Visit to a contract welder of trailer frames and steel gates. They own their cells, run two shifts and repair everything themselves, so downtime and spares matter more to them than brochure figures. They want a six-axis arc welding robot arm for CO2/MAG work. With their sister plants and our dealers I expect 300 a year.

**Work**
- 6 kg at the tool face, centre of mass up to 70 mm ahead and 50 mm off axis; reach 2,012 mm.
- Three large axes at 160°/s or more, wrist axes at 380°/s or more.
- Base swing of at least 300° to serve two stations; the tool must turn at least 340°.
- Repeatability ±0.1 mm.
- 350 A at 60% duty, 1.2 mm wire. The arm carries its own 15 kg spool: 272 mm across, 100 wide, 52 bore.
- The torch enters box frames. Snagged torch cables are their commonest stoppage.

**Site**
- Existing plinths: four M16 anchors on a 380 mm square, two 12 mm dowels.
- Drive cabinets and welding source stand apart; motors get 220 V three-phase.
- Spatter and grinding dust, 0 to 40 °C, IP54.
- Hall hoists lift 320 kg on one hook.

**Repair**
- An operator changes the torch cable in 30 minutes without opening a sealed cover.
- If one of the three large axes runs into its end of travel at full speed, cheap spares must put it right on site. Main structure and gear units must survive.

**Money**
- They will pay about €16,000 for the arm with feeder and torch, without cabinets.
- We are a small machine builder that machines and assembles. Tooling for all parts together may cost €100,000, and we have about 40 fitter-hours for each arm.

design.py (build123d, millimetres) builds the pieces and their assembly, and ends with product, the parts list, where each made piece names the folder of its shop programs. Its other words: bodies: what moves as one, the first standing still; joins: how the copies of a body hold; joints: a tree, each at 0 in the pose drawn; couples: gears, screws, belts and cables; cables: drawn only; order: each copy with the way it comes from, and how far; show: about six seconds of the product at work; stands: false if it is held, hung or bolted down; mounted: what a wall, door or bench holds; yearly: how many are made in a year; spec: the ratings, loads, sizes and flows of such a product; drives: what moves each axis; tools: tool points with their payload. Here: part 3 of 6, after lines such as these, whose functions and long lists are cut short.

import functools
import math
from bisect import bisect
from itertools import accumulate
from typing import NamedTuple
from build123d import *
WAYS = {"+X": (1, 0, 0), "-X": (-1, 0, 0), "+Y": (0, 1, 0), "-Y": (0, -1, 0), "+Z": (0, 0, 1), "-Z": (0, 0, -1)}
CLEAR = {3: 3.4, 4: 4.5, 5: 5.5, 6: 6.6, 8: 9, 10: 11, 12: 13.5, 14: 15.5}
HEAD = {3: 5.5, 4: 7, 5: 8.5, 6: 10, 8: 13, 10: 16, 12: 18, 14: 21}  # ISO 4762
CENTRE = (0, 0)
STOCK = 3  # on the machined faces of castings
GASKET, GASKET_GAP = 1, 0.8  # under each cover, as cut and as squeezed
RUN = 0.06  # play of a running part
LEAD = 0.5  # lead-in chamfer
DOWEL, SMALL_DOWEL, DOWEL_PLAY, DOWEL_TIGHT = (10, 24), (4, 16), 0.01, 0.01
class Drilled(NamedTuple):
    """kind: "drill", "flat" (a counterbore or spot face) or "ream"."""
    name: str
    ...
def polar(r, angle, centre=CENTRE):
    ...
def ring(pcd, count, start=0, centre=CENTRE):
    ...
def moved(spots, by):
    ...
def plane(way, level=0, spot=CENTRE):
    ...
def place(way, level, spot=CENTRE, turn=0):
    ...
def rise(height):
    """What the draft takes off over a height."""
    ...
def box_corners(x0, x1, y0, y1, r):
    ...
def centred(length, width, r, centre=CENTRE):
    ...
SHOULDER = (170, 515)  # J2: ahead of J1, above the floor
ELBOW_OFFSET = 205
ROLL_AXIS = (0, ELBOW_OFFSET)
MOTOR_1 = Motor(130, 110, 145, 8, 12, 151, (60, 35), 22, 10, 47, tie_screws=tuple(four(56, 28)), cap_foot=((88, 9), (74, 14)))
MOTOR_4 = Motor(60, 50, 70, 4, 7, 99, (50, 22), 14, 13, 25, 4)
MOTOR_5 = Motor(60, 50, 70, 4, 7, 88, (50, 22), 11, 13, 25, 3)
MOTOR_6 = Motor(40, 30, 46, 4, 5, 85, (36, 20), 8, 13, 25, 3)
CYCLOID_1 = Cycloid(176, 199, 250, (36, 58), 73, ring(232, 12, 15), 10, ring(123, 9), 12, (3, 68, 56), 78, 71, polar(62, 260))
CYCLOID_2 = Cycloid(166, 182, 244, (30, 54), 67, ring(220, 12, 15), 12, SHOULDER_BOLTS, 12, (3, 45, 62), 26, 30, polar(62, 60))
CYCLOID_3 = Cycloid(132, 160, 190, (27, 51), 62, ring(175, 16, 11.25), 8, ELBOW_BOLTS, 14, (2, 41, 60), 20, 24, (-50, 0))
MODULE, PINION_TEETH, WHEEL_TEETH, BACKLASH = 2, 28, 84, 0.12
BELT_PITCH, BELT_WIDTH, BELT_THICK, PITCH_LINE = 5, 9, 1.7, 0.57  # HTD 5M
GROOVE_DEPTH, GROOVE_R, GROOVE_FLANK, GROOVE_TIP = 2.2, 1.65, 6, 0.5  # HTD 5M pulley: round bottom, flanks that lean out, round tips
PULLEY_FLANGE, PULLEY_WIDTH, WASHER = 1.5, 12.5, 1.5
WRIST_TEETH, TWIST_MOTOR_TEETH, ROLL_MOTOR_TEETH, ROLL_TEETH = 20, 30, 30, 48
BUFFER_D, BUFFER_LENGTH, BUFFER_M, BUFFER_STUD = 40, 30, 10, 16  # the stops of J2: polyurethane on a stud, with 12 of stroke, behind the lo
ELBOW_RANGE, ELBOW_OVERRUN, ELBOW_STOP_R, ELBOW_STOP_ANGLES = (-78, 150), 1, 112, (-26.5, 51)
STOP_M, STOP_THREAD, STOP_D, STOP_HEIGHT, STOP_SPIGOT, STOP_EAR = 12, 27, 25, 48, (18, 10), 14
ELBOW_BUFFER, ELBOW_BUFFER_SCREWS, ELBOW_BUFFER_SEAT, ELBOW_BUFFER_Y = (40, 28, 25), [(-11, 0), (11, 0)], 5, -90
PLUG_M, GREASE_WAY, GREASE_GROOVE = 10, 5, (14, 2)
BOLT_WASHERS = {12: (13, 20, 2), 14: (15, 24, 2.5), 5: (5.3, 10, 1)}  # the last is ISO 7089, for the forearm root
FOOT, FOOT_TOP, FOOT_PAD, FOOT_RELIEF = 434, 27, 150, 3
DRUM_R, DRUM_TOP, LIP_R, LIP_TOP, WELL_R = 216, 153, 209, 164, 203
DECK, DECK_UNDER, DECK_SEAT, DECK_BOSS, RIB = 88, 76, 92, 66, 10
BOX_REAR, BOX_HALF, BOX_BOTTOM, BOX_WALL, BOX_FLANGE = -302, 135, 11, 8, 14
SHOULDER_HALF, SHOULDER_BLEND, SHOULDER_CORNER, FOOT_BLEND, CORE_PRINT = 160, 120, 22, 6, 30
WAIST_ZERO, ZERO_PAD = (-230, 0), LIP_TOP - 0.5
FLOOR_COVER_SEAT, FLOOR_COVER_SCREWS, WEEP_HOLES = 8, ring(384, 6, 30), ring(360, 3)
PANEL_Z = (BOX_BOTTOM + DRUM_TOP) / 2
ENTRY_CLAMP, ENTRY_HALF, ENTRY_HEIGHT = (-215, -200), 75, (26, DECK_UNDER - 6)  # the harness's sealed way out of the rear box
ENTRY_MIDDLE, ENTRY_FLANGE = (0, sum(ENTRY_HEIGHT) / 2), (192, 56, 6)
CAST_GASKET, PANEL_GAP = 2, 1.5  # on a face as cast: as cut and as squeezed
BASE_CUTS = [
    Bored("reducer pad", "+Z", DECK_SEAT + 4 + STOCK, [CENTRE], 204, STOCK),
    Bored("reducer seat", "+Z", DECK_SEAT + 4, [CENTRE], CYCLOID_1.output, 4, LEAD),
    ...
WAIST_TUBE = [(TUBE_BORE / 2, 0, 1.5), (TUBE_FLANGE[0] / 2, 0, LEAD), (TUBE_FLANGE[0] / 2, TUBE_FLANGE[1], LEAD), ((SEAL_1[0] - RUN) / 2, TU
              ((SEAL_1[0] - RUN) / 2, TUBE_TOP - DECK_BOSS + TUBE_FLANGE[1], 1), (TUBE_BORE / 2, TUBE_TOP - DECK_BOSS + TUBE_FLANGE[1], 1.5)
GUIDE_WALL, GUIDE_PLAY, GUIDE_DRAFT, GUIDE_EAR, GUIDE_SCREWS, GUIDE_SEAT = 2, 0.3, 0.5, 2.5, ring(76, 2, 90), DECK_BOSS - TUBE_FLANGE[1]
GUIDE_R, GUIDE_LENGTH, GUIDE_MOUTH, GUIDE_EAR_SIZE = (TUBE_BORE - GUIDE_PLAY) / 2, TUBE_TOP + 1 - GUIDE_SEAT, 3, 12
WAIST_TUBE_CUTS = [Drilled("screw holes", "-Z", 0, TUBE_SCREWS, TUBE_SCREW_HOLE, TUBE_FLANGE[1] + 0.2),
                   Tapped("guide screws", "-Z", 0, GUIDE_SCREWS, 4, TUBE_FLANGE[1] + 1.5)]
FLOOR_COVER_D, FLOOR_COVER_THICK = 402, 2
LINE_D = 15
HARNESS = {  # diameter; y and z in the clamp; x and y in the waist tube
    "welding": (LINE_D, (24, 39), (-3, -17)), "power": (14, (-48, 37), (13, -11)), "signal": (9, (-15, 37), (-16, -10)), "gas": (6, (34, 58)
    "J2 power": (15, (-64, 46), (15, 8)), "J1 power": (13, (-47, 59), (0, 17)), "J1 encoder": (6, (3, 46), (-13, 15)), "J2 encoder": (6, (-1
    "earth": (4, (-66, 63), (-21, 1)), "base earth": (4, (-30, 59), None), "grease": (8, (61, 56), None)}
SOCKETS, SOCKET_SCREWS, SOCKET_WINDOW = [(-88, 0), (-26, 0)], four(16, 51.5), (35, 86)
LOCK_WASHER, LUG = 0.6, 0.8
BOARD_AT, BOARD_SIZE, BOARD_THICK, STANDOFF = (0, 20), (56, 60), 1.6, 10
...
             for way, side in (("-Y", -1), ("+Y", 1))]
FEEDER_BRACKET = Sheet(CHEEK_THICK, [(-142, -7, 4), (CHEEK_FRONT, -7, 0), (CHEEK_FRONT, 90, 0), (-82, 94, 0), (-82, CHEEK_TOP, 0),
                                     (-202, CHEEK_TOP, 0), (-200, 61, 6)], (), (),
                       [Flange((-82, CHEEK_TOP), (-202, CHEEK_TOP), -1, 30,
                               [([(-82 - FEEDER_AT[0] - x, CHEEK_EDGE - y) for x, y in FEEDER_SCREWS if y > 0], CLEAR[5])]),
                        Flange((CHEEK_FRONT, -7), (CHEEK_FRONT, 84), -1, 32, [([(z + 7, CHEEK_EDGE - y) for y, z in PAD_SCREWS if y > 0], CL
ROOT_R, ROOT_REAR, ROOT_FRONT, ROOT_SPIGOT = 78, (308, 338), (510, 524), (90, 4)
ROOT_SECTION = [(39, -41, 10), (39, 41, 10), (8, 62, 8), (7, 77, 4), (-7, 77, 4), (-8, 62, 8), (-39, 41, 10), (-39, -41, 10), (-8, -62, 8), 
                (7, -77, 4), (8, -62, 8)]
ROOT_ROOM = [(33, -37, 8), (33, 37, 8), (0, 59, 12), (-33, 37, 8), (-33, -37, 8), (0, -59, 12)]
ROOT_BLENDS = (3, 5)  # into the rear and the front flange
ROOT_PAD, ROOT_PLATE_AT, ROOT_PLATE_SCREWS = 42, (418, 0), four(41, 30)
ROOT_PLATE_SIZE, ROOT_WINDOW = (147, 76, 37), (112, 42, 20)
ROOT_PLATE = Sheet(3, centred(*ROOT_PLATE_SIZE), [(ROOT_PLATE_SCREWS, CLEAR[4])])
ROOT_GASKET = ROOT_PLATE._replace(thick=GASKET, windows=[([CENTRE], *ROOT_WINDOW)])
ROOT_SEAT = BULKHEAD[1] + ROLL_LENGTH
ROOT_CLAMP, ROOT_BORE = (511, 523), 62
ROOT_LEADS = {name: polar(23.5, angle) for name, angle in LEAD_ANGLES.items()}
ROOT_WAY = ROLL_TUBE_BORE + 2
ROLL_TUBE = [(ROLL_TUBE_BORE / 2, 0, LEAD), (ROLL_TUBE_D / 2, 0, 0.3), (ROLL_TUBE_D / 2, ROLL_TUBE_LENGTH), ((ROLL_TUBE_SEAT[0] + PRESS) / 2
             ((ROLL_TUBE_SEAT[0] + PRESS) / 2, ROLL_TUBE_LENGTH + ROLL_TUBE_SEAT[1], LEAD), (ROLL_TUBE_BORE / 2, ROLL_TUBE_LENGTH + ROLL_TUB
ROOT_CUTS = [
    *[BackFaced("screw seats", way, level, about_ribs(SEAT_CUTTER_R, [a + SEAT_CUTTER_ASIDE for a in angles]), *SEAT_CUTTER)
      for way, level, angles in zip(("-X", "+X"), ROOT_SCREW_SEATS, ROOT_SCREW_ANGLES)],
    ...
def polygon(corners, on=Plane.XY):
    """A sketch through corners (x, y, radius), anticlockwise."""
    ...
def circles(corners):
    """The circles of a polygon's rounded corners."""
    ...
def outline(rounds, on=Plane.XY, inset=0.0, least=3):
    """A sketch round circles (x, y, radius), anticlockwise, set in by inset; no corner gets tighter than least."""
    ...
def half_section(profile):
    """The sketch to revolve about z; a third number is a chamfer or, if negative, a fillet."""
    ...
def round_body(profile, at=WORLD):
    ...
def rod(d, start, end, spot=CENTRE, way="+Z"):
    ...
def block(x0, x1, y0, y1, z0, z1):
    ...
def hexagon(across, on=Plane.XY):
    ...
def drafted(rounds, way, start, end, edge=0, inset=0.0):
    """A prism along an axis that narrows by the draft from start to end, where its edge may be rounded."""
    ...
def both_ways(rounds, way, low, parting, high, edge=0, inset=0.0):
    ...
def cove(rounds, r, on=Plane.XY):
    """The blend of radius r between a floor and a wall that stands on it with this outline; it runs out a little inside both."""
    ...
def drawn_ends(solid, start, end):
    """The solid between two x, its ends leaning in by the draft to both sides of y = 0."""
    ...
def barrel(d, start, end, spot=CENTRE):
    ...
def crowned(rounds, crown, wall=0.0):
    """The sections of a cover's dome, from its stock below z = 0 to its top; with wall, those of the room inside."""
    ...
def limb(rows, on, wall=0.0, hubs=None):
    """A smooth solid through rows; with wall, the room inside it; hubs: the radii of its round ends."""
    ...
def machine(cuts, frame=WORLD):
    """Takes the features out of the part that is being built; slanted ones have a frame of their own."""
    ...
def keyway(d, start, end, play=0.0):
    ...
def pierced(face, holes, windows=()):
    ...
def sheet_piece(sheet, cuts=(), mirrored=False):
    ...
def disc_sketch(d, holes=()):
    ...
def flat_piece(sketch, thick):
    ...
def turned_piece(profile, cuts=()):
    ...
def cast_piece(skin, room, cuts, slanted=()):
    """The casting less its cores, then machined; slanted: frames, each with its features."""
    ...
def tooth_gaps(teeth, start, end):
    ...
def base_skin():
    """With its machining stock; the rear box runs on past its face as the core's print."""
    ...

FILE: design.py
def base_hollow():
    """The cable room under the deck, with six ribs and the bosses of the floor cover."""
    boss = DECK_BOSS - STOCK
    with BuildPart() as hollow:
        revolve(half_section([(0, -CORE_PRINT), (WELL_R - rise(FOOT_TOP + CORE_PRINT), -CORE_PRINT), (WELL_R, FOOT_TOP),
                              (WELL_R - rise(DECK_UNDER - FOOT_TOP), DECK_UNDER, -6),
                              (81, DECK_UNDER, -4), (80, boss), (0, boss)]), Axis.Z)
        add([Rot(0, 0, 30 + 60 * k) * drafted(circles(box_corners(76, WELL_R + 8, -RIB / 2, RIB / 2, 3)), "Z", DECK_UNDER + 1, DECK_BOSS + 1)
             for k in range(6)], mode=Mode.SUBTRACT)
        post = drafted([(192, 0, 10), (206, 0, 14)], "Z", DECK_UNDER + 1,
                       FLOOR_COVER_SEAT + 0.5).fuse(drafted([(192, 0, 8)], "Z", FLOOR_COVER_SEAT + 0.5, FLOOR_COVER_SEAT - 2))
        add([Rot(0, 0, 30 + 60 * k) * post for k in range(6)], mode=Mode.SUBTRACT)
    return hollow.part


@functools.cache
def base_room():
    """The inside of the rear box and the room under the deck."""
    inside = lambda wall: centred(2 * (BOX_HALF - wall - 2), DRUM_TOP - BOX_BOTTOM - 2 * wall, 10, (0, PANEL_Z))
    with BuildPart() as room:
        extrude(polygon(inside(BOX_WALL), plane("+X", BOX_REAR + 18)), 135)
        add([rod(2 * DRUM_R - 4, ENTRY_HEIGHT[1], LIP_TOP), rod(2 * WELL_R - 30, 0, LIP_TOP)], mode=Mode.SUBTRACT)
        add([block(ENTRY_CLAMP[0], 0, side * ENTRY_HALF, side * ENTRY_HALF + 100, 0, LIP_TOP).moved(Pos(0, min(side, 0) * 100)) for side in (-1, 1)],
            mode=Mode.SUBTRACT)
        add([block(ENTRY_CLAMP[0], 0, -ENTRY_HALF, ENTRY_HALF, z, z + BOX_WALL) for z in (ENTRY_HEIGHT[0] - BOX_WALL, ENTRY_HEIGHT[1])],
            mode=Mode.SUBTRACT)  # sill and lintel of the harness clamp
        extrude(polygon(inside(BOX_FLANGE), plane("+X", BOX_REAR)), 18)
        add(block(BOX_REAR - CORE_PRINT - 5, BOX_REAR, -BOX_HALF - 5, BOX_HALF + 5, 0, LIP_TOP))
        add(base_hollow())
    return room.part


def make_base():
    return cast_piece(base_skin(), base_room(), BASE_CUTS)


def make_waist_tube():
    return turned_piece(WAIST_TUBE, WAIST_TUBE_CUTS)


def make_entry_clamp():
    """A split frame whose rubber inserts grip the cables; it is drawn as one block."""
    holes = [([spot], d) for d, spot, _ in HARNESS.values()]
    frame = polygon(centred(2 * ENTRY_HALF - 3, ENTRY_HEIGHT[1] - ENTRY_HEIGHT[0] - 3, 2, ENTRY_MIDDLE))
    with BuildPart() as clamp:
        extrude(pierced(frame, holes), ENTRY_CLAMP[1] - ENTRY_CLAMP[0] + PANEL_GAP, dir=(0, 0, 1))
        extrude(pierced(polygon(ENTRY_GASKET.corners), [*holes, *ENTRY_GASKET.holes]), ENTRY_FLANGE[2], dir=(0, 0, -1))
    return clamp.part


def make_entry_gasket():
    return sheet_piece(ENTRY_GASKET)


def make_waist_guide():
    """It tapers by its draft, and its bore opens again over the last stretch."""
    bore, taper = GUIDE_R - GUIDE_WALL, GUIDE_LENGTH * math.tan(math.radians(GUIDE_DRAFT + 0.02))
    with BuildPart() as guide:
        revolve(half_section([(bore, -GUIDE_EAR, -GUIDE_MOUTH), (GUIDE_R + 5, -GUIDE_EAR), (GUIDE_R + 5, 0), (GUIDE_R, 0), (GUIDE_R - taper, GUIDE_LENGTH, -0.4),
                              (GUIDE_R - taper - 1, GUIDE_LENGTH, -0.4), (bore - taper, GUIDE_LENGTH - GUIDE_MOUTH)]), Axis.Z)
        for spot in GUIDE_SCREWS:
            extrude(pierced(polygon(centred(GUIDE_EAR_SIZE, GUIDE_EAR_SIZE, 3, spot)), [([spot], CLEAR[4])]), GUIDE_EAR, dir=(0, 0, -1))
    return guide.part


def make_drain_fitting():
    """A swivel elbow for an 8 mm hose, which leaves toward -x."""
    with BuildPart() as fitting:
        revolve(half_section([(0, -8), (PLUG_M / 2, -8, LEAD), (PLUG_M / 2, 0), (7, 0), (7, 17, -4), (0, 17)]), Axis.Z)
        extrude(hexagon(14), 3)
        add(rod(12, -18, 0, (0, 10), "+X"))
        add([rod(GREASE_WAY, -8, 13), rod(GREASE_WAY + 1, -18, 0, (0, 10), "+X")], mode=Mode.SUBTRACT)
    return fitting.part


def make_drain_port():
    """With its screw cap."""
    return turned_piece([(3, -18), (4, -18), (4, -12), (6, -12, LEAD), (6, 0), (9, 0), (9, 6), (7, 6), (7, 16, 1), (0, 16), (0, 12), (3, 12)])


def make_root_clamp():
    holes = [([CENTRE], TORCH_GUIDE_D), *(([spot], ROLL_LEADS[name][0]) for name, spot in ROOT_LEADS.items())]
    return flat_piece(disc_sketch(ROOT_BORE + 2, holes), ROOT_CLAMP[1] - ROOT_CLAMP[0])


def make_lock_washer():
    with BuildPart() as washer:
        extrude(disc_sketch(10, [([CENTRE], 5.3), (ring(10, 8), 2)]), LOCK_WASHER)
    return washer.part


def make_earth_lug():
    with BuildPart() as lug:
        extrude(disc_sketch(10, [([CENTRE], 5.3)]), LUG)
        add([block(4, 9, -2, 2, 0, LUG), rod(5.6, 7, 16, (0, 2.9), "+X")])
    return lug.part


def floor_cover_sketch():
    return disc_sketch(FLOOR_COVER_D, [(FLOOR_COVER_SCREWS, CLEAR[5]), (WEEP_HOLES, 6)])


def make_floor_cover():
    return flat_piece(floor_cover_sketch(), FLOOR_COVER_THICK)


def make_connector_panel():
    return sheet_piece(PANEL, PANEL_CUTS)

def make_panel_gasket():
    return sheet_piece(PANEL_GASKET)


def make_battery_hatch():
    return sheet_piece(HATCH, HATCH_CUTS)


def make_hatch_gasket():
    return sheet_piece(HATCH_GASKET)


def make_battery_board():
    return flat_piece(pierced(polygon(centred(*BOARD_SIZE, 0)), [(BOARD_HOLES, 3.2)]), BOARD_THICK)


def make_base_socket():
    """Bulkhead housing 16B with its insert and two locking levers."""
    with BuildPart() as socket:
        extrude(polygon(centred(43, 113, 4)), 4)
        extrude(polygon(centred(40, 92, 4)), 29)
        extrude(polygon(centred(SOCKET_WINDOW[0] - 1, SOCKET_WINDOW[1] - 6, 3)), -16)
        extrude(polygon(centred(32, 80, 2), Plane.XY.offset(29)), -10, mode=Mode.SUBTRACT)
        for end in (-1, 1):
            lever = [(end * y, z, 2) for y, z in ((24, 12), (40, 9), (44, 36), (52, 43), (47, 52), (30, 52), (22, 44), (30, 36))][::end]
            for side in (-23, 20):
                extrude(polygon(lever, plane("+X", side)), 3, dir=(1, 0, 0))
            add(rod(8, -22, 22, (end * 36, 46), "+X"))
            add(block(-8, 8, *sorted((end * 36, end * 62)), 41.5, 43.5))  # thumb tab
        machine([Drilled("", "+Z", 4, SOCKET_SCREWS, CLEAR[4], 5)])
    return socket.part


def make_welding_socket():
    return turned_piece([(0, -24), (8, -24), (8, -12), (12, -12, LEAD), (12, 0), (16, 0), (16, 18, 2), (6.5, 18), (6.5, 2), (0, 2)])


def make_gas_port():
    return turned_piece([(2, -18), (4, -18), (4, -12), (6, -12, LEAD), (6, 0), (9, 0), (9, 6), (5, 6), (5, 22, 1), (2, 22)])


def make_lock_nut(m):
    """Thin, with a pitch of 1.5."""
    with BuildPart() as nut:
        extrude(hexagon(m + 6), 5)
        Hole(m / 2)
    return nut.part


def make_battery_pack():
    with BuildPart() as pack:
        extrude(polygon(centred(56, 12, 4)), 3)
        extrude(polygon(centred(38, 37, 6)), 19)
        machine([Drilled("", "+Z", 3, BATTERY_SCREWS, CLEAR[3], 4)])
    return pack.part


def make_board_spacer():
    with BuildPart() as spacer:
        extrude(hexagon(5.5), STANDOFF)
        add(rod(3, -HATCH.thick, 0))
        add(rod(3, STANDOFF - 7, STANDOFF), mode=Mode.SUBTRACT)
    return spacer.part


# ================================================================ turntable
UPRIGHT_PLANE = Plane((0, 0, 0), (0, 0, 1), (0, 1, 0))
UPRIGHT_ROWS = [(*row[:5], (row[5], row[5]), -20) for row in UPRIGHT]
APRON_ROWS = [(*row, APRON_BACK, (APRON_FULLNESS, APRON_FULLNESS), APRON_BACK - 25) for row in APRON]


def upright_foot(z, wider):
    low, high = UPRIGHT_ROWS[:2]
    edges = [a + (b - a) * (z - low[0]) / (high[0] - low[0]) for a, b in zip(low[1:5], high[1:5])]
    return z, *(edge + side * wider for edge, side in zip(edges, (-1, 1, -1, 1))), *low[5:]


def gear_chamber():
    return round_body([(0, CASE_SEAT - 4), (CYCLOID_1.body / 2 - 2.5, CASE_SEAT - 4), (CYCLOID_1.body / 2 - 3.1, 177), (CHAMBER_R + 0.6, 177),
                       (CHAMBER_R, CHAMBER_TOP, -4), (0, CHAMBER_TOP)])


def turntable_disc():
    seat = CASE_SEAT - STOCK
    return round_body([(0, seat), (130, seat), (131, PLATE_WEB, -5), (PLATE_RIM - 0.3, PLATE_WEB, -3), (PLATE_RIM, PLATE_UNDER),
                       (PLATE_R - rise(PLATE_TOP - PLATE_UNDER), PLATE_UNDER, -1.5),
                       (PLATE_R, PLATE_TOP), (105, PLATE_TOP, -6), (104, DOME_TOP, -10), (58, DOME_TOP, -3), (56, MOTOR_PAD, -3), (0, MOTOR_PAD)])


def shoulder_head():
    return round_body([(0, SEAT_2 - STOCK), (HEAD_R, SEAT_2 - STOCK, -4), (HEAD_R, -16, -10), (MOTOR_2_BOSS + 1, 10, -10), (MOTOR_2_BOSS, MOTOR_2_FACE + STOCK),
                       (0, MOTOR_2_FACE + STOCK)], place("+Y", 0, SHOULDER))


def tub_wall():
    high = TUB_TOP - 0.5
    lean = rise(high - PLATE_TOP)
    with BuildPart() as wall:
        revolve(half_section([(TUB_R - TUB_WALL - lean - 6, PLATE_TOP - 1), (TUB_R + 9, PLATE_TOP - 1), (TUB_R + 9, PLATE_TOP + 0.5),
                              (TUB_R + lean, PLATE_TOP + 7, -8), (TUB_R, high),
                              (TUB_R - TUB_WALL, high), (TUB_R - TUB_WALL - lean, PLATE_TOP + 4, -5)]), Axis.Z)
        add(drafted(circles(TUB_MOUTH), "Z", TUB_TOP + 1, PLATE_TOP - 2), mode=Mode.SUBTRACT)
        add([drafted([(*spot, 12)], "Z", PLATE_TOP - 1, TUB_TOP + 2) for spot in BRACKET_SCREWS + TUB_SCREWS])
    return wall.part


@functools.cache
def turntable_skin():
    with BuildPart() as skin:
        add(turntable_disc())
        add(tub_wall())
        add(drafted(circles(centred(MOTOR_1.size + 4, MOTOR_1.size + 2, 16, MOTOR_1_AT)), "Z", PLATE_TOP - 1, MOTOR_PAD + STOCK))
        add(drafted(circles(box_corners(*RAIL[:2], GUARD_Y - STOCK, GUARD_Y + 16, 5)), "Z", PLATE_TOP - 1, RAIL[2], 2))
        add(drafted(circles(centred(74, 42, 8, JUNCTION_AT)), "Z", PLATE_TOP - 1, JUNCTION_SEAT + STOCK))
        add(drafted(circles(box_corners(GUARD_POST[0] - 8, GUARD_POST[0] + 9, GUARD_Y - STOCK - 0.5, -176, 4)), "Z", PLATE_TOP - 1, TUB_TOP - 1))
        add([drafted([boss], "Z", PLATE_WEB + 1, STOP_BOSS) for boss in ((*STOP_PIN_AT, STOP_PIN_FLANGE[0] / 2 + 1), (*WAIST_ZERO, 11))])
        add(limb(UPRIGHT_ROWS, UPRIGHT_PLANE))
        add(limb([upright_foot(*row) for row in UPRIGHT_BLEND], UPRIGHT_PLANE))
        add(limb(APRON_ROWS, UPRIGHT_PLANE))
        add(shoulder_head())
        add(drafted([(*EYE_AT, EYE_BOSS / 2)], "Z", EYE_SEAT - 10, EYE_SEAT + STOCK))
        add(drafted([(*spot, 8) for spot in LEAD_CLAMP_SCREWS], "Y", 18, LEAD_CLAMP[0]))
        extrude(polygon(LEDGE, plane("-Y", LEDGE_Y)), -36)
        extrude(polygon(STOP_LEDGE, plane("-Y", STOPS_Y)), STOPS_Y + 24)
        extrude(outline(FRONT_LUG, plane("-Y", STOPS_Y)), STOPS_Y + 60)
        add(drafted([(*ZERO_EAR_AT[0], 9), (*ZERO_EAR_AT[1], 14)], "Y", ZERO_EAR[1], ZERO_EAR[0]))
        add(drafted([(*MOTOR_1_AT, 31)], "Z", MOTOR_PAD + STOCK + 1, CHAMBER_TOP + 6), mode=Mode.SUBTRACT)
    return skin.part


@functools.cache
def turntable_room():
    """The hollow of the upright with its apron, ledge and cable windows, of the shoulder head and of the gear chamber."""
    with BuildPart() as room:
        add(limb(UPRIGHT_ROWS[:-1], UPRIGHT_PLANE, UPRIGHT_WALL))
        add(limb(APRON_ROWS[:-2], UPRIGHT_PLANE, UPRIGHT_WALL + 2))
        for way, corners in UPRIGHT_WINDOWS:
            extrude(polygon(corners, plane("-Y", -20)), 100 if way == "-Y" else 62, dir=WAYS[way])
        add([turntable_disc(), rod(2 * HEAD_R - 8, -90, 60, SHOULDER, "+Y")], mode=Mode.SUBTRACT)
        extrude(polygon(LUG_BACKING, plane("+X", LUG_BACKING_SPAN[0])), LUG_BACKING_SPAN[1] - LUG_BACKING_SPAN[0], dir=(1, 0, 0), mode=Mode.SUBTRACT)
        extrude(polygon(STOP_LEDGE_ROOM, plane("-Y", -20)), -20 - STOPS_Y - 11)
        bore, wall = CYCLOID_2.body / 2 - STOCK, SEAT_2 + 30 - STOCK
        add(round_body([(0, SEAT_2 - 5), (bore, SEAT_2 - 5), (bore, wall, -3), (25, wall), (25, -10), (84, -10, -6), (84, 23, -6), (54, 23),
                        (54, MOTOR_2_FACE + 5), (0, MOTOR_2_FACE + 5)], place("+Y", 0, SHOULDER)))
        add(gear_chamber())
    return room.part


def make_turntable():
    return cast_piece(turntable_skin(), turntable_room(), TURNTABLE_CUTS + TURNTABLE_JIG_CUTS, TURNTABLE_SLANTED_CUTS)


def make_lifting_eye():
    """DIN 580."""
    collar, ring_r, wire, centre = 35, 24.5, 14, 30.5
    with BuildPart() as eye:
        revolve(half_section([(0, -EYE_SHANK), (EYE_M / 2, -EYE_SHANK, 1), (EYE_M / 2, 0), (collar / 2, 0), (collar / 2, 5), (wire / 2 + 2, 12), (0, 12)]), Axis.Z)
        with Locations(place("+Y", 0, (0, centre + 1))):
            Torus(ring_r, wire / 2)
    return eye.part


def make_centre_gear():
    with BuildPart() as gear:
        revolve(half_section(CENTRE_GEAR), Axis.Z)
        add(tooth_gaps(WHEEL_TEETH, -1, GEAR_WIDTH + 1), mode=Mode.SUBTRACT)
        machine(CENTRE_GEAR_CUTS)
    return gear.part


def make_waist_pinion():
    with BuildPart() as pinion:
        revolve(half_section(PINION), Axis.Z)
        add(tooth_gaps(PINION_TEETH, PINION_LENGTH - PINION_WIDTH - 1, PINION_LENGTH + 1), mode=Mode.SUBTRACT)
        add(keyway(MOTOR_1.shaft, 0, PINION_LENGTH), mode=Mode.SUBTRACT)
        machine(PINION_CUTS)
    return pinion.part


def make_stop_pin():
    return turned_piece(STOP_PIN, STOP_PIN_CUTS)


def make_stop_sleeve():
    """Stretched over the pin."""
    bore, (d, length) = STOP_PIN_D / 2 - 0.4, STOP_SLEEVE
    return turned_piece([(bore, 0), (d / 2, 0, -1), (d / 2, length, -1), (bore, length)])


def tub_cover_sketch():
    return (disc_sketch(2 * TUB_R, [(BRACKET_SCREWS + TUB_SCREWS, CLEAR[6]), (WAIST_PLUGS[1:], PLUG_M + 2)]) & polygon(TUB_COVER_EDGE)).faces()[0]


def make_tub_cover():
    return flat_piece(tub_cover_sketch(), TUB_COVER_THICK)


def make_guard_plate():
    return sheet_piece(GUARD)


def make_spool_bracket():
    return sheet_piece(SPOOL_BRACKET)


def make_junction():
    """A block of keyed plugs where two lengths of the harness meet."""
    with BuildPart() as junction:
        extrude(polygon(centred(68, 12, 4)), 4)
        extrude(polygon(centred(*JUNCTION_SIZE[:2], 4)), JUNCTION_SIZE[2])
        machine([Drilled("", "+Z", 4, JUNCTION_SCREWS, CLEAR[4], 5)])
    return junction.part


def make_elbow_junction():
    x0, x1, z0, z1, high = ELBOW_BLOCK
    z, length, d = HOSE_GLAND
    with BuildPart() as junction:
        extrude(polygon(box_corners(x0, x1, z0, z1, 1)), high)
        add(round_body([(0, 0), (d / 2, 0), (d / 2, length, 2), (0, length)], place("-X", x0, (z, HOSE_HEIGHT + GASKET_GAP))))
        machine([Drilled("", "+Z", high, ELBOW_JUNCTION_SCREWS, CLEAR[4], high), Drilled("", "+Z", high, ELBOW_JUNCTION_SCREWS, 8, 4, "flat")])
    return junction.part


def make_plug(d):
    """A keyed round plug, with its ring nut screwed onto the socket."""
    return turned_piece([(0, 0), (d * 0.4, 0), (d * 0.4, 3), (d / 2, 3, LEAD), (d / 2, 13, LEAD), (d * 0.42, 13), (d * 0.36, PLUG_LENGTH, LEAD), (0, PLUG_LENGTH)])


def make_lead_clamp():
    """Split through its holes, with rubber inserts; it is drawn as one block."""
    holes = [([spot], HARNESS[name][0]) for name, spot in MOTOR_LEADS.items()]
    return flat_piece(pierced(polygon(box_corners(66, 132, 329, 380, 5)), [*holes, (LEAD_CLAMP_SCREWS, CLEAR[5])]), LEAD_CLAMP[1] - LEAD_CLAMP[0])


def make_gland(thread, bore, across, length):
    with BuildPart() as gland:
        revolve(half_section([(0, -11), (thread / 2, -11), (thread / 2, 8), (across / 2 - 1, 8), (across / 2 - 1, length, -across / 5), (0, length)]), Axis.Z)
        extrude(hexagon(across), 6)
        add(rod(bore, -11, length), mode=Mode.SUBTRACT)
    return gland.part


def make_spool_spindle():
    with BuildPart() as spindle:
        revolve(half_section([(0, 0), (46, 0), (46, HUB_FLANGE), (12, HUB_FLANGE), (12, 122), (18, 122), (18, SPINDLE_LENGTH, 1), (3, SPINDLE_LENGTH),
                              (3, SPINDLE_LENGTH - 14), (0, SPINDLE_LENGTH - 14)]), Axis.Z)
        add([rod(5, 0, HUB_FLANGE, (x - SPOOL_AT[0], SPOOL_AT[1] - z)) for x, z in HUB_SCREWS], mode=Mode.SUBTRACT)
    return spindle.part


def make_spool_hub():
    """Friction discs at both ends brake it."""
    r, end = (SPOOL_BORE - 0.3) / 2, SPOOL_START + SPOOL_WIDTH - 2
    return turned_piece([(12 + RUN / 2, HUB_FLANGE), (30, HUB_FLANGE), (30, 13), (55, 13), (55, SPOOL_START), (r, SPOOL_START), (r, end), (HUB_THREAD / 2, end),
                         (HUB_THREAD / 2, HUB_LENGTH), (19, HUB_LENGTH), (19, 122), (12 + RUN / 2, 122)])


def make_spool_nut():
    return turned_piece([(HUB_THREAD / 2, SPOOL_START + SPOOL_WIDTH), (38, SPOOL_START + SPOOL_WIDTH), (38, HUB_LENGTH, 2), (HUB_THREAD / 2, HUB_LENGTH)])


def make_wire_spool():
    r, w = SPOOL_D / 2, SPOOL_WIDTH
    return turned_piece([(SPOOL_BORE / 2, 0), (r, 0, -1.5), (r, 4, -1.5), (r - 8, 4), (r - 8, w - 4), (r, w - 4, -1.5), (r, w, -1.5), (85, w), (85, 8), (40, 8),
                         (40, w), (SPOOL_BORE / 2, w)])


def make_spool_guard():
    """A drum that goes over the spool from its far side, with a slot for the wire."""
    r, t = SPOOL_GUARD_D / 2, GUARD_WALL
    with BuildPart() as guard:
        revolve(half_section([(CLEAR[6] / 2, t), (r, t, -8), (r, -GUARD_DEPTH), (r - t, -GUARD_DEPTH), (r - t, 0, -6), (CLEAR[6] / 2, 0)]), Axis.Z)
        add(block(CONDUIT_AT[0] - SPOOL_AT[0] - 24, CONDUIT_AT[0] - SPOOL_AT[0] + 8, -r, -100, -GUARD_DEPTH, -20), mode=Mode.SUBTRACT)
    return guard.part


def make_conduit_coupling():
    end, t = CONDUIT_END - BRACKET_TOP, BRACKET_THICK
    return turned_piece([(2, -t - 8), (8, -t - 8, LEAD), (8, 0), (15, 0), (15, 4), (11, 4), (11, 9), (14, 9), (10, end, 1), (2, end)])


# ================================================================ lower arm
@functools.cache
def arm_skin():
    with BuildPart() as skin:
        add(limb(ARM_ROWS, Plane.XZ, hubs=ARM_HUB_R))
        add([drafted([(*centre, boss)], "Y", -ARM_PARTING + 10, STOCK - HUB_FACE) for centre, _, boss in HUBS])
        add([drafted(circles(centred(26, LINE_CLAMP_PITCH + 26, 4, spot)), "Y", -pad + 22, -pad - STOCK) for spot, pad in zip(LINE_CLAMPS, LINE_PAD)])
        add([drafted(circles(lug), "Y", -LUG_ROOT, -end, 1) for lug, end in ((ELBOW_LUG, ELBOW_LUG_END), (ELBOW_BUTTRESS, BUTTRESS_END))])
        add(drafted(circles(centred(*STOP_PAD, 10, STOP_FOOT_AT)), "Y", -LUG_ROOT, STOCK - STOP_BLOCK_SEAT))
        add(drafted(ZERO_BOSS, "Y", -ARM_EARTH_SEAT, -ZERO_BOSS_FACE))
    return skin.part


@functools.cache
def arm_room():
    """The hollow, which opens through a scoop at each hub; the scoops are the core's prints."""
    with BuildPart() as room:
        add(limb(ARM_ROOM_ROWS, Plane.XZ, ARM_WALL))
        add([rod(2 * r, -HUB_FLOOR, -100, centre, "+Y") for centre, r, _ in HUBS], mode=Mode.SUBTRACT)
        add([drafted(circles(centred(24, HOSE_CLAMP_PITCH + 22, 6, spot)), "Y", -110, -HOSE_PAD - STOCK) for spot in HOSE_CLAMPS], mode=Mode.SUBTRACT)
        add([drafted(circles(centred(28, LINE_CLAMP_PITCH + 28, 6, spot)), "Y", -pad, -pad + 16) for spot, pad in zip(LINE_CLAMPS, LINE_PAD)],
            mode=Mode.SUBTRACT)
        add(drafted([(*ARM_EARTH, 10)], "Y", -110, -ARM_EARTH_SEAT - STOCK), mode=Mode.SUBTRACT)
        add(drafted(circles(centred(*STOP_PAD, 10, STOP_FOOT_AT)), "Y", -110, -HOSE_PAD), mode=Mode.SUBTRACT)
        add([drafted([(*spot, STOP_PAD_BOSS)], "Y", -110, -LUG_ROOT, 3) for spot in STOP_DOWELS], mode=Mode.SUBTRACT)
        add([drafted(scoop, "Y", -HUB_FLOOR, -232) for scoop in SCOOPS])
    return room.part


def make_lower_arm():
    return cast_piece(arm_skin(), arm_room(), ARM_CUTS, ARM_SLANTED_CUTS)


def make_saddle(d, pitch):
    """A saddle clamp, DIN 1597, across y, round its liner."""
    d += 2 * SADDLE_LINER
    r, t = d / 2, 1.5
    strap = [(-pitch / 2 - 8, 0, 0), (-r, 0, 0), (-r, d, r - 0.1), (r, d, r - 0.1), (r, 0, 0), (pitch / 2 + 8, 0, 0), (pitch / 2 + 8, t, 0), (r + t, t, 1),
             (r + t, d + t, r + t - 0.1), (-r - t, d + t, r + t - 0.1), (-r - t, t, 1), (-pitch / 2 - 8, t, 0)]
    with BuildPart() as saddle:
        extrude(polygon(strap, plane("+X", -8)), 16, dir=(1, 0, 0))
        machine([Drilled("", "+Z", t, astride([CENTRE], pitch), CLEAR[5], 2)])
    return saddle.part


def make_saddle_liner(d):
    """It stands out past both edges of the strap; drawn as squeezed, and without its slit."""
    r = d / 2 + SADDLE_LINER
    section = polygon([(-r, 0, 0), (r, 0, 0), (r, 2 * r, r - 0.1), (-r, 2 * r, r - 0.1)])
    with BuildPart() as liner:
        extrude(plane("+X", -10) * pierced(section, [([(0, r)], d)]), 20, dir=(1, 0, 0))
    return liner.part


def make_shoulder_stop_block():
    with BuildPart() as stop:
        extrude(polygon(STOP_BLOCK_OUTLINE), STOP_BLOCK_THICK, dir=(0, 0, 1))
        extrude(polygon(STOP_BLOCK_WINDOW), STOP_BLOCK_THICK, dir=(0, 0, 1), mode=Mode.SUBTRACT)
        machine(STOP_BLOCK_CUTS)
        for frame, features in STOP_BLOCK_SLANTED_CUTS:
            machine(features, frame)
    return stop.part


def make_stop_dowel():
    """Pressed to the floor of its seat in the stop block; the floor of the arm's hole keeps it there."""
    r, length = (STOP_DOWEL[0] + DOWEL_TIGHT) / 2, STOP_DOWEL[1]
    return turned_piece([(0, 0), (r, 0, 1), (r, length, 1), (0, length)])


def make_stop_bush():
    """Pressed to the floor of its seat in the lower arm, it spreads the dowel's blow over the aluminium."""
    bore, r, length = (STOP_DOWEL[0] + STOP_DOWEL_PLAY) / 2, (STOP_BUSH[0] + STOP_BUSH_TIGHT) / 2, STOP_BUSH[1]
    return turned_piece([(bore, 0, LEAD), (r, 0, LEAD), (r, length, LEAD), (bore, length, LEAD)])


def make_buffer():
    """The stud's plate is bonded to its underside; no metal stands in its stroke."""
    return turned_piece([(0, -BUFFER_STUD), (BUFFER_M / 2, -BUFFER_STUD, LEAD), (BUFFER_M / 2, 0), (BUFFER_D / 2, 0), (BUFFER_D / 2, BUFFER_LENGTH, -4),
                         (0, BUFFER_LENGTH)])


def make_bolt_washer(m):
    bore, outside, thick = BOLT_WASHERS[m]
    return flat_piece(disc_sketch(outside, [([CENTRE], bore)]), thick)


def make_elbow_buffer():
    """The screws' heads lie under its stroke."""
    length, width, high = ELBOW_BUFFER
    with BuildPart() as buffer:
        extrude(polygon(centred(length, width, 3)), high, dir=(0, 0, 1))
        machine([Drilled("", "+Z", high, ELBOW_BUFFER_SCREWS, CLEAR[4], high),
                 Drilled("", "+Z", high, ELBOW_BUFFER_SCREWS, HEAD[4] + 1, high - ELBOW_BUFFER_SEAT, "flat")])
    return buffer.part


def make_elbow_stop_post():
    return turned_piece(STOP_POST)


# ================================================================ elbow
def on_roll_line(rounds):
    return [(a, b + ELBOW_OFFSET, r) for a, b, r in rounds]

@functools.cache
def elbow_skin():
    seat, pad = SEAT_3 - STOCK, FEEDER_PAD - STOCK
    with BuildPart() as skin:
        add(round_body([(0, seat), (ELBOW_R - rise(-seat), seat), (ELBOW_R, 0), (ELBOW_R - 0.2, 10, -6), (MOTOR_3_BOSS + 0.4, 10, -4),
                        (MOTOR_3_BOSS, MOTOR_3_FACE + STOCK), (0, MOTOR_3_FACE + STOCK)], place("+Y", 0)))
        add(both_ways(circles(STRUT), "Y", -STRUT_SIDES[0], 0, STRUT_SIDES[1], 5) - rod(2 * ELBOW_R - 12, -60, 30, CENTRE, "+Y"))
        add(drafted(circles(STRUT_PANEL), "Y", -STRUT_SIDES[0] - 1, 3 - STRUT_SIDES[0]), mode=Mode.SUBTRACT)
        add([both_ways([(*polar(ELBOW_R - 12, angle), STOP_EAR + 2), (*spot, STOP_EAR)], "Y", seat, 0, 5) for angle, spot in zip(ELBOW_STOP_ANGLES, ELBOW_STOPS)])
        rib = centred(LINE_CLAMP_PITCH + 20, 30, 3, (LINE_CROSSING[0], LINE_SEAT + STOCK - 15))
        add(both_ways(circles(rib), "Y", LINE_RIB[0], 0, LINE_RIB[1]))
        add(both_ways(ELBOW_EAR, "Y", seat, 0, 5))
        add(both_ways(circles([(pad + 5, -9, 4), (-70, -52, 4), (-40, 86, 4), (pad + 5, 86, 4)]), "Y", -22, 0, 7, 3))
        add(both_ways(circles(box_corners(pad, FEEDER_PAD + 17, -10, 88, 5)), "Y", -PAD_HALF, 0, PAD_HALF, 3))
        add(barrel(2 * BARREL_R, BLOCK_REAR - STOCK - 0.5, BLOCK_FRONT + STOCK, ROLL_AXIS))
        add(drafted(on_roll_line(circles(BLOCK)), "Y", 0, BLOCK_SIDE - STOCK))
        add(drafted(on_roll_line(circles(BLOCK)), "Y", 0, 14, 5))
        add(drafted(on_roll_line([SPOUT_FLOOR]), "Y", 12 - STRUT_SIDES[0], BLOCK_SIDE - STOCK))
        add([both_ways(on_roll_line([(*spot, 14)]), "Y", BLOCK_SIDE + 6, 0, 24, 4) for spot in TOP_RIBS])
    return skin.part


@functools.cache
def elbow_room():
    """The rooms of the J4 drive, the strut and the J3 hub, with their prints."""
    rear, wall = BULKHEAD[0] - 1, SEAT_3 + 26 - STOCK
    with BuildPart() as room:
        add(drawn_ends(Solid.extrude(outline(on_roll_line(BLOCK_ROOM), plane("+X", 100)), (rear - 100, 0, 0)), 105, 400))
        add(drafted(on_roll_line(circles(box_corners(162, rear - 2, -66, 60, 16))), "Y", -100, BLOCK_SIDE - 25))
        add([rod(16, MOTOR_4_FACE + MOTOR_PLATE - 2, rear + 1, spot, "+X") for spot in moved(PLATE_4_SCREWS, (MOTOR_4_Y, ELBOW_OFFSET))], mode=Mode.SUBTRACT)
        add(drafted(on_roll_line(circles(box_corners(BULKHEAD[1] + 2, 282, -50, 44, 7))), "Y", -84, BLOCK_SIDE - 20))
        add(rod(ROLL_PILOT - 6, rear - 5, BULKHEAD[1] + 5, ROLL_AXIS, "+X"))
        add(drawn_ends(rod(ROLL_BODY, BULKHEAD[1] + STOCK, BLOCK_FRONT + 40, ROLL_AXIS, "+X"), 0, BLOCK_FRONT + 35))
        add(drawn_ends(rod(ROLL_OUTPUT - 2, BLOCK_FRONT - 24 + STOCK, BLOCK_FRONT + 40, ROLL_AXIS, "+X"), 0, BLOCK_FRONT + 35))
        extrude(polygon(STRUT_ROOM, plane("-Y", STRUT_SIDES[1] - 9)), sum(STRUT_SIDES) - 20)
        add([rod(20, BLOCK_REAR, BLOCK_REAR + 20, spot, "+X") for spot in moved(REAR_COVER_SCREWS, ROLL_AXIS)], mode=Mode.SUBTRACT)
        bore = CYCLOID_3.body / 2 - STOCK
        add(round_body([(0, SEAT_3 - 28), (bore - 1, SEAT_3 - 28), (bore, wall), (17, wall), (17, -21), (75, -21, -6), (75, 2, -6), (44, 2),
                        (43, MOTOR_3_FACE + 28), (0, MOTOR_3_FACE + 28)], place("+Y", 0)))
    return room.part


def make_elbow_housing():
    return cast_piece(elbow_skin(), elbow_room(), ELBOW_CUTS + ELBOW_JIG_CUTS)


def cover_shell(rounds, crown, screws, angles, grip):
    """A dome with a notch for each screw's head, open toward its angle, and the room under it less the screws' bosses."""
    with BuildPart() as dome:
        loft(crowned(rounds, crown))
        add([drafted([(*spot, NOTCH_R), (*polar(19, angle, spot), NOTCH_R)], "Z", crown[-1][0] + 1, grip + COVER_STOCK) for spot, angle in zip(screws, angles)],
            mode=Mode.SUBTRACT)
    with BuildPart() as room:
        loft(crowned(rounds, crown, COVER_WALL))
        for spot, angle in zip(screws, angles):
            extrude(outline([(*spot, COVER_BOSS), (*polar(14, angle, spot), COVER_BOSS + 2)], Plane.XY.offset(-COVER_STOCK - 2)),
                    crown[-1][0] + 4, mode=Mode.SUBTRACT)
    return dome.part, room.part


def gasket_sketch(rounds, screws, m, insets, *tabs):
    """A band between two insets from a cover's outline, widened round each screw."""
    window = outline(rounds, inset=insets[1]).cut(*(outline([(*spot, CLEAR[m] / 2 + 2.5)]) for spot in screws)).faces().sort_by(SortBy.AREA)[-1]
    rim = outline(rounds, inset=insets[0])
    return pierced((rim.fuse(*tabs).clean() if tabs else rim).cut(window).faces()[0], [(screws, CLEAR[m])])


def side_gasket_sketch():
    under_spout = polygon(box_corners(HOSE_SEAL_AT - 4, 50, -SPOUT_WIDTH / 2, SPOUT_WIDTH / 2, 3), Plane(place("+Z", 0, SPOUT_MOUTH, SPOUT_ANGLE)))
    return gasket_sketch(circles(SIDE_COVER), SIDE_COVER_SCREWS, 4, (0, 9), under_spout)


def rear_gasket_sketch():
    return gasket_sketch(REAR_COVER, REAR_COVER_SCREWS, 5, (0, 8))


def make_side_cover_gasket():
    return flat_piece(side_gasket_sketch(), GASKET)


def make_rear_cover_gasket():
    return flat_piece(rear_gasket_sketch(), GASKET)


def spout_section(wall, on=Plane.XY):
    return outline([(0, SPOUT_HEIGHT - SPOUT_WIDTH / 2 + 1, SPOUT_WIDTH / 2 - 1 - wall), (0, -40, SPOUT_WIDTH / 2 + 1 - wall)], on)


@functools.cache
def side_cover_shell():
    dome, room = cover_shell(circles(SIDE_COVER), SIDE_CROWN, SIDE_COVER_SCREWS, SIDE_NOTCHES, SIDE_GRIP)
    spout = place("+Z", 0, SPOUT_MOUTH, SPOUT_ANGLE)

    def arch(wall, start, end):
        section = spout_section(wall, plane("+X", start - 1))
        return spout * (Solid.extrude(section, (end - start, 0, 0)) & drafted(circles(box_corners(start, 200, -60, 60, 5)), "Z", -COVER_STOCK - bool(wall), 60))

    flare = Solid.make_loft([spout_section(-more, plane("+X", x)).outer_wire() for x, more in SPOUT_FLARE]) & block(0, 100, -60, 60, -COVER_STOCK, 70)
    return dome + arch(0, 0, SPOUT_LENGTH) + spout * flare, room + arch(SPOUT_WALL, -12, SPOUT_LENGTH)


def make_elbow_side_cover():
    return cast_piece(*side_cover_shell(), SIDE_COVER_CUTS)


def hose_seal_sketch():
    above = polygon(box_corners(-SPOUT_WIDTH, SPOUT_WIDTH, 0, SPOUT_HEIGHT, 0))
    slit = polygon(box_corners(-0.5, 0.5, -1, HOSE_HEIGHT, 0))
    return pierced((spout_section(SPOUT_WALL - HOSE_SEAL_SQUEEZE) & above).faces()[0], [([(0, HOSE_HEIGHT)], HOSE_D)]).cut(slit).faces()[0]


def make_hose_seal():
    """The spout squeezes it round the hose; by its slit it comes off with the cover."""
    return flat_piece(hose_seal_sketch(), HOSE_SEAL_THICK)


@functools.cache
def rear_cover_shell():
    dome, room = cover_shell(REAR_COVER, REAR_CROWN, REAR_COVER_SCREWS, REAR_NOTCHES, REAR_GRIP)
    return dome, room - drafted([(*CENTRE, REAR_BOSS[0] / 2)], "Z", REAR_CROWN[-1][0], REAR_CROWN[-1][0] - REAR_BOSS[1], 3)


def make_elbow_rear_cover():
    return cast_piece(*rear_cover_shell(), REAR_COVER_CUTS)


def make_grommet(hole, bore, wall):
    return turned_piece([(bore / 2, -wall - 2), (hole / 2 + 1.5, -wall - 2, 1), (hole / 2 + 1.5, -wall), (hole / 2, -wall), (hole / 2, 0), (hole / 2 + 3, 0),
                         (hole / 2 + 3, 2.5, -1.5), (bore / 2, 2.5)])


def make_lead_grommet():
    with BuildPart() as grommet:
        add(make_grommet(LEAD_HOLE_D, 0, 9))
        add([rod(d, -12, 3, (x, -z)) for d, (x, z) in GROMMET_LEADS.values()], mode=Mode.SUBTRACT)
    return grommet.part


def make_blanking_plug():
    with BuildPart() as plug:
        extrude(polygon(centred(BLANK_SIZE[0] + 0.6, BLANK_SIZE[1] + 0.6, 3.8)), -4)
        extrude(polygon(centred(BLANK_SIZE[0] + 2, BLANK_SIZE[1] + 2, 2)), 1.5)
    return plug.part


def make_roll_motor_plate():
    return sheet_piece(PLATE_4, PLATE_4_CUTS)


def make_roll_lead_clamp():
    """A stack of rubber inserts in a frame, squeezed by its two screws; it is drawn as one block."""
    length, width, high = ROLL_CLAMP_SIZE
    with BuildPart() as clamp:
        extrude(pierced(polygon(centred(length, width, 2)), [(ROLL_CLAMP_SCREWS, CLEAR[4])]), high, dir=(0, 0, 1))
        add([rod(d, -length, length, (0, z), "+X") for d, z in ROLL_LEADS.values()], mode=Mode.SUBTRACT)
    return clamp.part


def toothed_sketch(teeth):
    r, (bottom, tip, foot, knee, rim) = pulley_r(teeth), groove_side(teeth)
    flank = [Edge.make_line(foot, knee), Edge.make_three_point_arc(knee, tip + (knee + rim - tip * 2).normalized() * GROOVE_TIP, rim)]
    tooth = [*(edge.mirror(Plane.XZ) for edge in flank[::-1]), Edge.make_three_point_arc((foot.X, -foot.Y), (bottom.X - GROOVE_R, 0), foot), *flank,
             Edge.make_three_point_arc(rim, polar(r, 180 / teeth), Vector(rim.X, -rim.Y).rotate(Axis.Z, 360 / teeth))]
    return Face(Wire([edge.rotate(Axis.Z, k * 360 / teeth) for k in range(teeth) for edge in tooth]))


def pulley(teeth, bore, cuts=()):
    with BuildPart() as wheel:
        extrude(disc_sketch(2 * math.ceil(pulley_r(teeth)) + 4), PULLEY_FLANGE, dir=(0, 0, 1))
        extrude(Plane.XY.offset(PULLEY_FLANGE) * toothed_sketch(teeth), PULLEY_WIDTH - PULLEY_FLANGE, dir=(0, 0, 1))
        revolve(half_section([(0, 0), (bore / 2 + 0.3, 0), (bore / 2, 0.3), (bore / 2, PULLEY_WIDTH - 0.3), (bore / 2 + 0.3, PULLEY_WIDTH), (0, PULLEY_WIDTH)]),
                Axis.Z, mode=Mode.SUBTRACT)
        if cuts:
            machine(cuts)
        else:
            add(keyway(bore, 0, PULLEY_WIDTH), mode=Mode.SUBTRACT)
    return wheel.part


def make_roll_motor_pulley():
    return pulley(ROLL_MOTOR_TEETH, MOTOR_4.shaft)


def make_roll_pulley():
    return pulley(ROLL_TEETH, ROLL_PULLEY_BORE, ROLL_PULLEY_CUTS)


def make_bend_pulley():
    return pulley(WRIST_TEETH, MOTOR_5.shaft)


def make_twist_pulley():
    return pulley(WRIST_TEETH, MOTOR_6.shaft)


def make_twist_motor_pulley():
    return pulley(TWIST_MOTOR_TEETH, MOTOR_6.shaft)


def washer_sketch(teeth, holes):
    """The pulley's second flange."""
    return disc_sketch(2 * math.ceil(pulley_r(teeth)) + 4, holes)


def roll_motor_washer_sketch():
    return washer_sketch(ROLL_MOTOR_TEETH, [([CENTRE], CLEAR[MOTOR_4.end_screw])])


def roll_ring_sketch():
    return washer_sketch(ROLL_TEETH, [([CENTRE], ROLL_BORE), (ROLL_PULLEY_HOLES, CLEAR[3])])


def wrist_washer_sketch():
    return washer_sketch(WRIST_TEETH, [([CENTRE], CLEAR[MOTOR_5.end_screw])])


def twist_motor_washer_sketch():
    return washer_sketch(TWIST_MOTOR_TEETH, [([CENTRE], CLEAR[MOTOR_6.end_screw])])


def make_twist_motor_washer():
    return flat_piece(twist_motor_washer_sketch(), WASHER)


def make_roll_motor_washer():
    return flat_piece(roll_motor_washer_sketch(), WASHER)


def make_roll_pulley_ring():
    return flat_piece(roll_ring_sketch(), WASHER)


def make_wrist_pulley_washer():
    return flat_piece(wrist_washer_sketch(), WASHER)


def make_belt(teeth, other_teeth, distance):
    """From the pulley at the origin to the one on +x."""
    wheels = [(0, 0, pulley_r(teeth)), (distance, 0, pulley_r(other_teeth))]
    return flat_piece(outline(wheels, inset=-BELT_THICK) - outline(wheels), BELT_WIDTH)


def make_near_feeder_bracket():
    return sheet_piece(FEEDER_BRACKET)


def make_far_feeder_bracket():
    return sheet_piece(FEEDER_BRACKET, mirrored=True)


def make_feeder_tray():
    return sheet_piece(TRAY, TRAY_CUTS)


def make_feeder_case():
    """With its louvred door shut."""
    half, top, door = FEEDER_SIZE[0] / 2, FEEDER_SIZE[1], 3 - FEEDER_HALF
    length, high = LOUVRE_SIZE
    with BuildPart() as case:
        add(block(*TRAY_ENDS, -TRAY_HALF, TRAY_HALF, 2.5, 13))
        add(block(*TRAY_ENDS, 2 - TRAY_HALF, TRAY_HALF - 2, 0, 2.5))
        add(block(-half + 2, half, -FEEDER_HALF + 4, FEEDER_HALF - 4, 13, FEEDER_BASE))
        for start, depth, inset in ((FEEDER_HALF, 2 * FEEDER_HALF - 4, 0), (door + 1, 1, 1), (door, 3, 0)):
            extrude(polygon(box_corners(inset - half, half - inset, FEEDER_BASE + inset, top - inset, 4), plane("-Y", start)), depth)
        add(block(-half + 3, half - 3, door, FEEDER_HALF - 3, FEEDER_BASE + 3, top - 3), mode=Mode.SUBTRACT)
        add([block(-62, 62, y, y + 4, FEEDER_BASE, FEEDER_BASE + 14) for y in (4, 18)])  # seat of the drive plate
        for x in (-64, 62):  # hinges
            extrude(polygon(centred(30, 14, 3, (x, top + 5)), plane("-Y", 14 - FEEDER_HALF)), 11)
        for x, z in LOUVRES:
            hood = [(door - 2, z - high / 2, 0), (door - 2, z + high / 2 + 2, 0), (door - 8, z + 1, 2), (door - 8, z - high / 2, 0)]
            extrude(polygon(hood, plane("+X", x - length / 2)), length, dir=(1, 0, 0))
        add([block(x - length / 2 + 2, x + length / 2 - 2, door - 6.5, door, z - high / 2 - 1, z - 1) for x, z in LOUVRES], mode=Mode.SUBTRACT)
        add(round_body([(0, half), (14, half), (14, half + 6), (12, half + 6), (9, half + 86, 1), (0, half + 86)], place("-X", 0, (0, WIRE_LINE))))  # inlet
        add(round_body([(0, half), (13, half), (10, half + 34, 1), (0, half + 34)], place("+X", 0, (0, WIRE_LINE))))  # torch connection
        add(round_body([(0, half), (16, half), (16, half + 12), (12, half + 12), (12, half + 24, 2), (0, half + 24)],
                       place("-X", 0, (35, WIRE_LINE + 30))))  # service socket
        add(round_body([(0, half), (15, half), (15, half + 10), (9, half + 12), (7, half + 27, 2), (0, half + 27)],
                       place("+X", 0, (-35, 40))))  # torch switch socket
        add(rod(SHROUD_D, *SHROUD[:2], FEEDER_TERMINAL, "+X"))
        add(rod(LINE_D, SHROUD[1] - SHROUD[2], SHROUD[1], FEEDER_TERMINAL, "+X"), mode=Mode.SUBTRACT)
        add([round_body([(0, 0), (3.5, 0), (3.5, 1.8, -1.5), (0, 1.8)], place("-Y", 4 - FEEDER_HALF, spot)) for spot in FEEDER_BASE_SCREWS])
        for side, z in FEEDER_LATCHES:
            extrude(polygon(centred(8, 14, 2, (side * (half - 1), z)), plane("-Y", 24 - FEEDER_HALF)), 16)
        add([rod(16, FEEDER_HALF - 1, FEEDER_HALF + 10, spot, "+Y") for spot in FEEDER_SOCKETS])
        add([rod(4, -half - 90, half + 40, (0, WIRE_LINE), "+X"), rod(14, -half - 1, -half + 4, GAS_NIPPLE, "+X")], mode=Mode.SUBTRACT)
        add([rod(5, 0, 12, spot) for spot in FEEDER_SCREWS], mode=Mode.SUBTRACT)
        add([rod(4, y, y + 12, spot, "+Y") for spot in FEEDER_SIDE_SCREWS for y in (-TRAY_HALF, TRAY_HALF - 12)], mode=Mode.SUBTRACT)
    return case.part


def make_feeder_drive():
    """Drive plate, roll shafts, wire guides, pressure arms and the geared motor."""
    half = FEEDER_SIZE[0] / 2 - 3
    with BuildPart() as drive:
        add(block(-62, 62, 8, 18, FEEDER_BASE + 3, WIRE_LINE + 48))
        add([rod(10, -7, 8, spot, "+Y") for spot in moved(FEED_ROLLS, (0, WIRE_LINE))])
        for x0, x1 in ((-half, -42), (-7, 7), (42, half)):
            add(rod(9, x0, x1, (0, WIRE_LINE), "+X"))
            add(block(max(x0, -56), min(x1, 56), 0, 8, WIRE_LINE - 3, WIRE_LINE + 3))
        add([block(x - 20, x + 20, -6, 8, WIRE_LINE + 34, WIRE_LINE + 44) for x in (-24, 24)])
        add([rod(12, WIRE_LINE + 44, WIRE_LINE + 74, (x, 1)) for x in (-36, 36)])
        add([rod(62, 18, 58, (0, WIRE_LINE - 16), "+Y"), rod(46, -95, 0, (42, WIRE_LINE + 8), "+X")])
        add(rod(2, -half, half, (0, WIRE_LINE), "+X"), mode=Mode.SUBTRACT)
    return drive.part


def make_feed_roll():
    return turned_piece([(5, -6), (FEED_ROLL_D / 2, -6, LEAD), (FEED_ROLL_D / 2, 6, LEAD), (5, 6)])


def make_gas_valve():
    """Its nipple at the feeder's rear is a second inlet, capped."""
    with BuildPart() as valve:
        revolve(half_section([(0, -34), (6.5, -34), (6.5, -3), (6.95, -3), (6.95, 0), (9, 0), (9, 8), (8, 8), (8, 28, -5), (2, 28), (2, 0), (0, 0)]), Axis.Z)
        add(block(-12, 12, -28, 6, -34, -3))
    return valve.part


# ================================================================ forearm
@functools.cache
def root_skin():
    front = ROOT_FRONT[1] + ROOT_SPIGOT[1] + STOCK
    with BuildPart() as skin:
        add(drawn_ends(rod(2 * ROOT_R, ROOT_REAR[0] - 5, ROOT_REAR[1], CENTRE, "+X"), ROOT_REAR[0] - STOCK, 800))
        add(drawn_ends(rod(2 * ROOT_R, ROOT_FRONT[0], front + 2, CENTRE, "+X"), 0, front))
        extrude(polygon(ROOT_SECTION, plane("+X", ROOT_REAR[1])), ROOT_FRONT[0] - ROOT_REAR[1], dir=(1, 0, 0))
        add(round_body([(0, ROOT_FRONT[0] - 24), (34, ROOT_FRONT[0] - 24), (42, ROOT_FRONT[0] - 7, -14), (60, ROOT_FRONT[0]), (0, ROOT_FRONT[0])],
                       place("+X", 0)))
        add([cove(circles(ROOT_SECTION), r, plane(way, x)) & rod(2 * ROOT_R - 1, ROOT_REAR[0], front, CENTRE, "+X")
             for r, way, x in zip(ROOT_BLENDS, ("+X", "-X"), (ROOT_REAR[1], ROOT_FRONT[0]))])
        extrude(polygon(centred(*ROOT_PLATE_SIZE, ROOT_PLATE_AT), plane("-Y", 0)), ROOT_PAD + STOCK, both=True)
    return skin.part


@functools.cache
def root_room():
    with BuildPart() as room:
        extrude(polygon(ROOT_ROOM, plane("+X", ROOT_REAR[1])), ROOT_FRONT[0] - ROOT_REAR[1] - 4, dir=(1, 0, 0))
        add(barrel(ROOT_WAY - 2 * STOCK, ROOT_REAR[0] - 30, ROOT_REAR[1] + 5))
        add(drawn_ends(rod(ROLL_OUTPUT - 6, ROOT_REAR[0] - 22, ROOT_SEAT - STOCK, CENTRE, "+X"), ROOT_REAR[0] - 20, 800))
        add(barrel(ROOT_BORE, ROOT_FRONT[0] - 10, ROOT_FRONT[1] + 35))
        extrude(polygon(centred(*ROOT_WINDOW, ROOT_PLATE_AT), plane("-Y", 0)), ROOT_PAD + STOCK + 1, both=True)
    return room.part


def make_forearm_root():
    return cast_piece(root_skin(), root_room(), ROOT_CUTS)


def make_root_plate():
    return sheet_piece(ROOT_PLATE)


def make_root_gasket():
    return sheet_piece(ROOT_GASKET)


def make_roll_tube():
    return turned_piece(ROLL_TUBE)
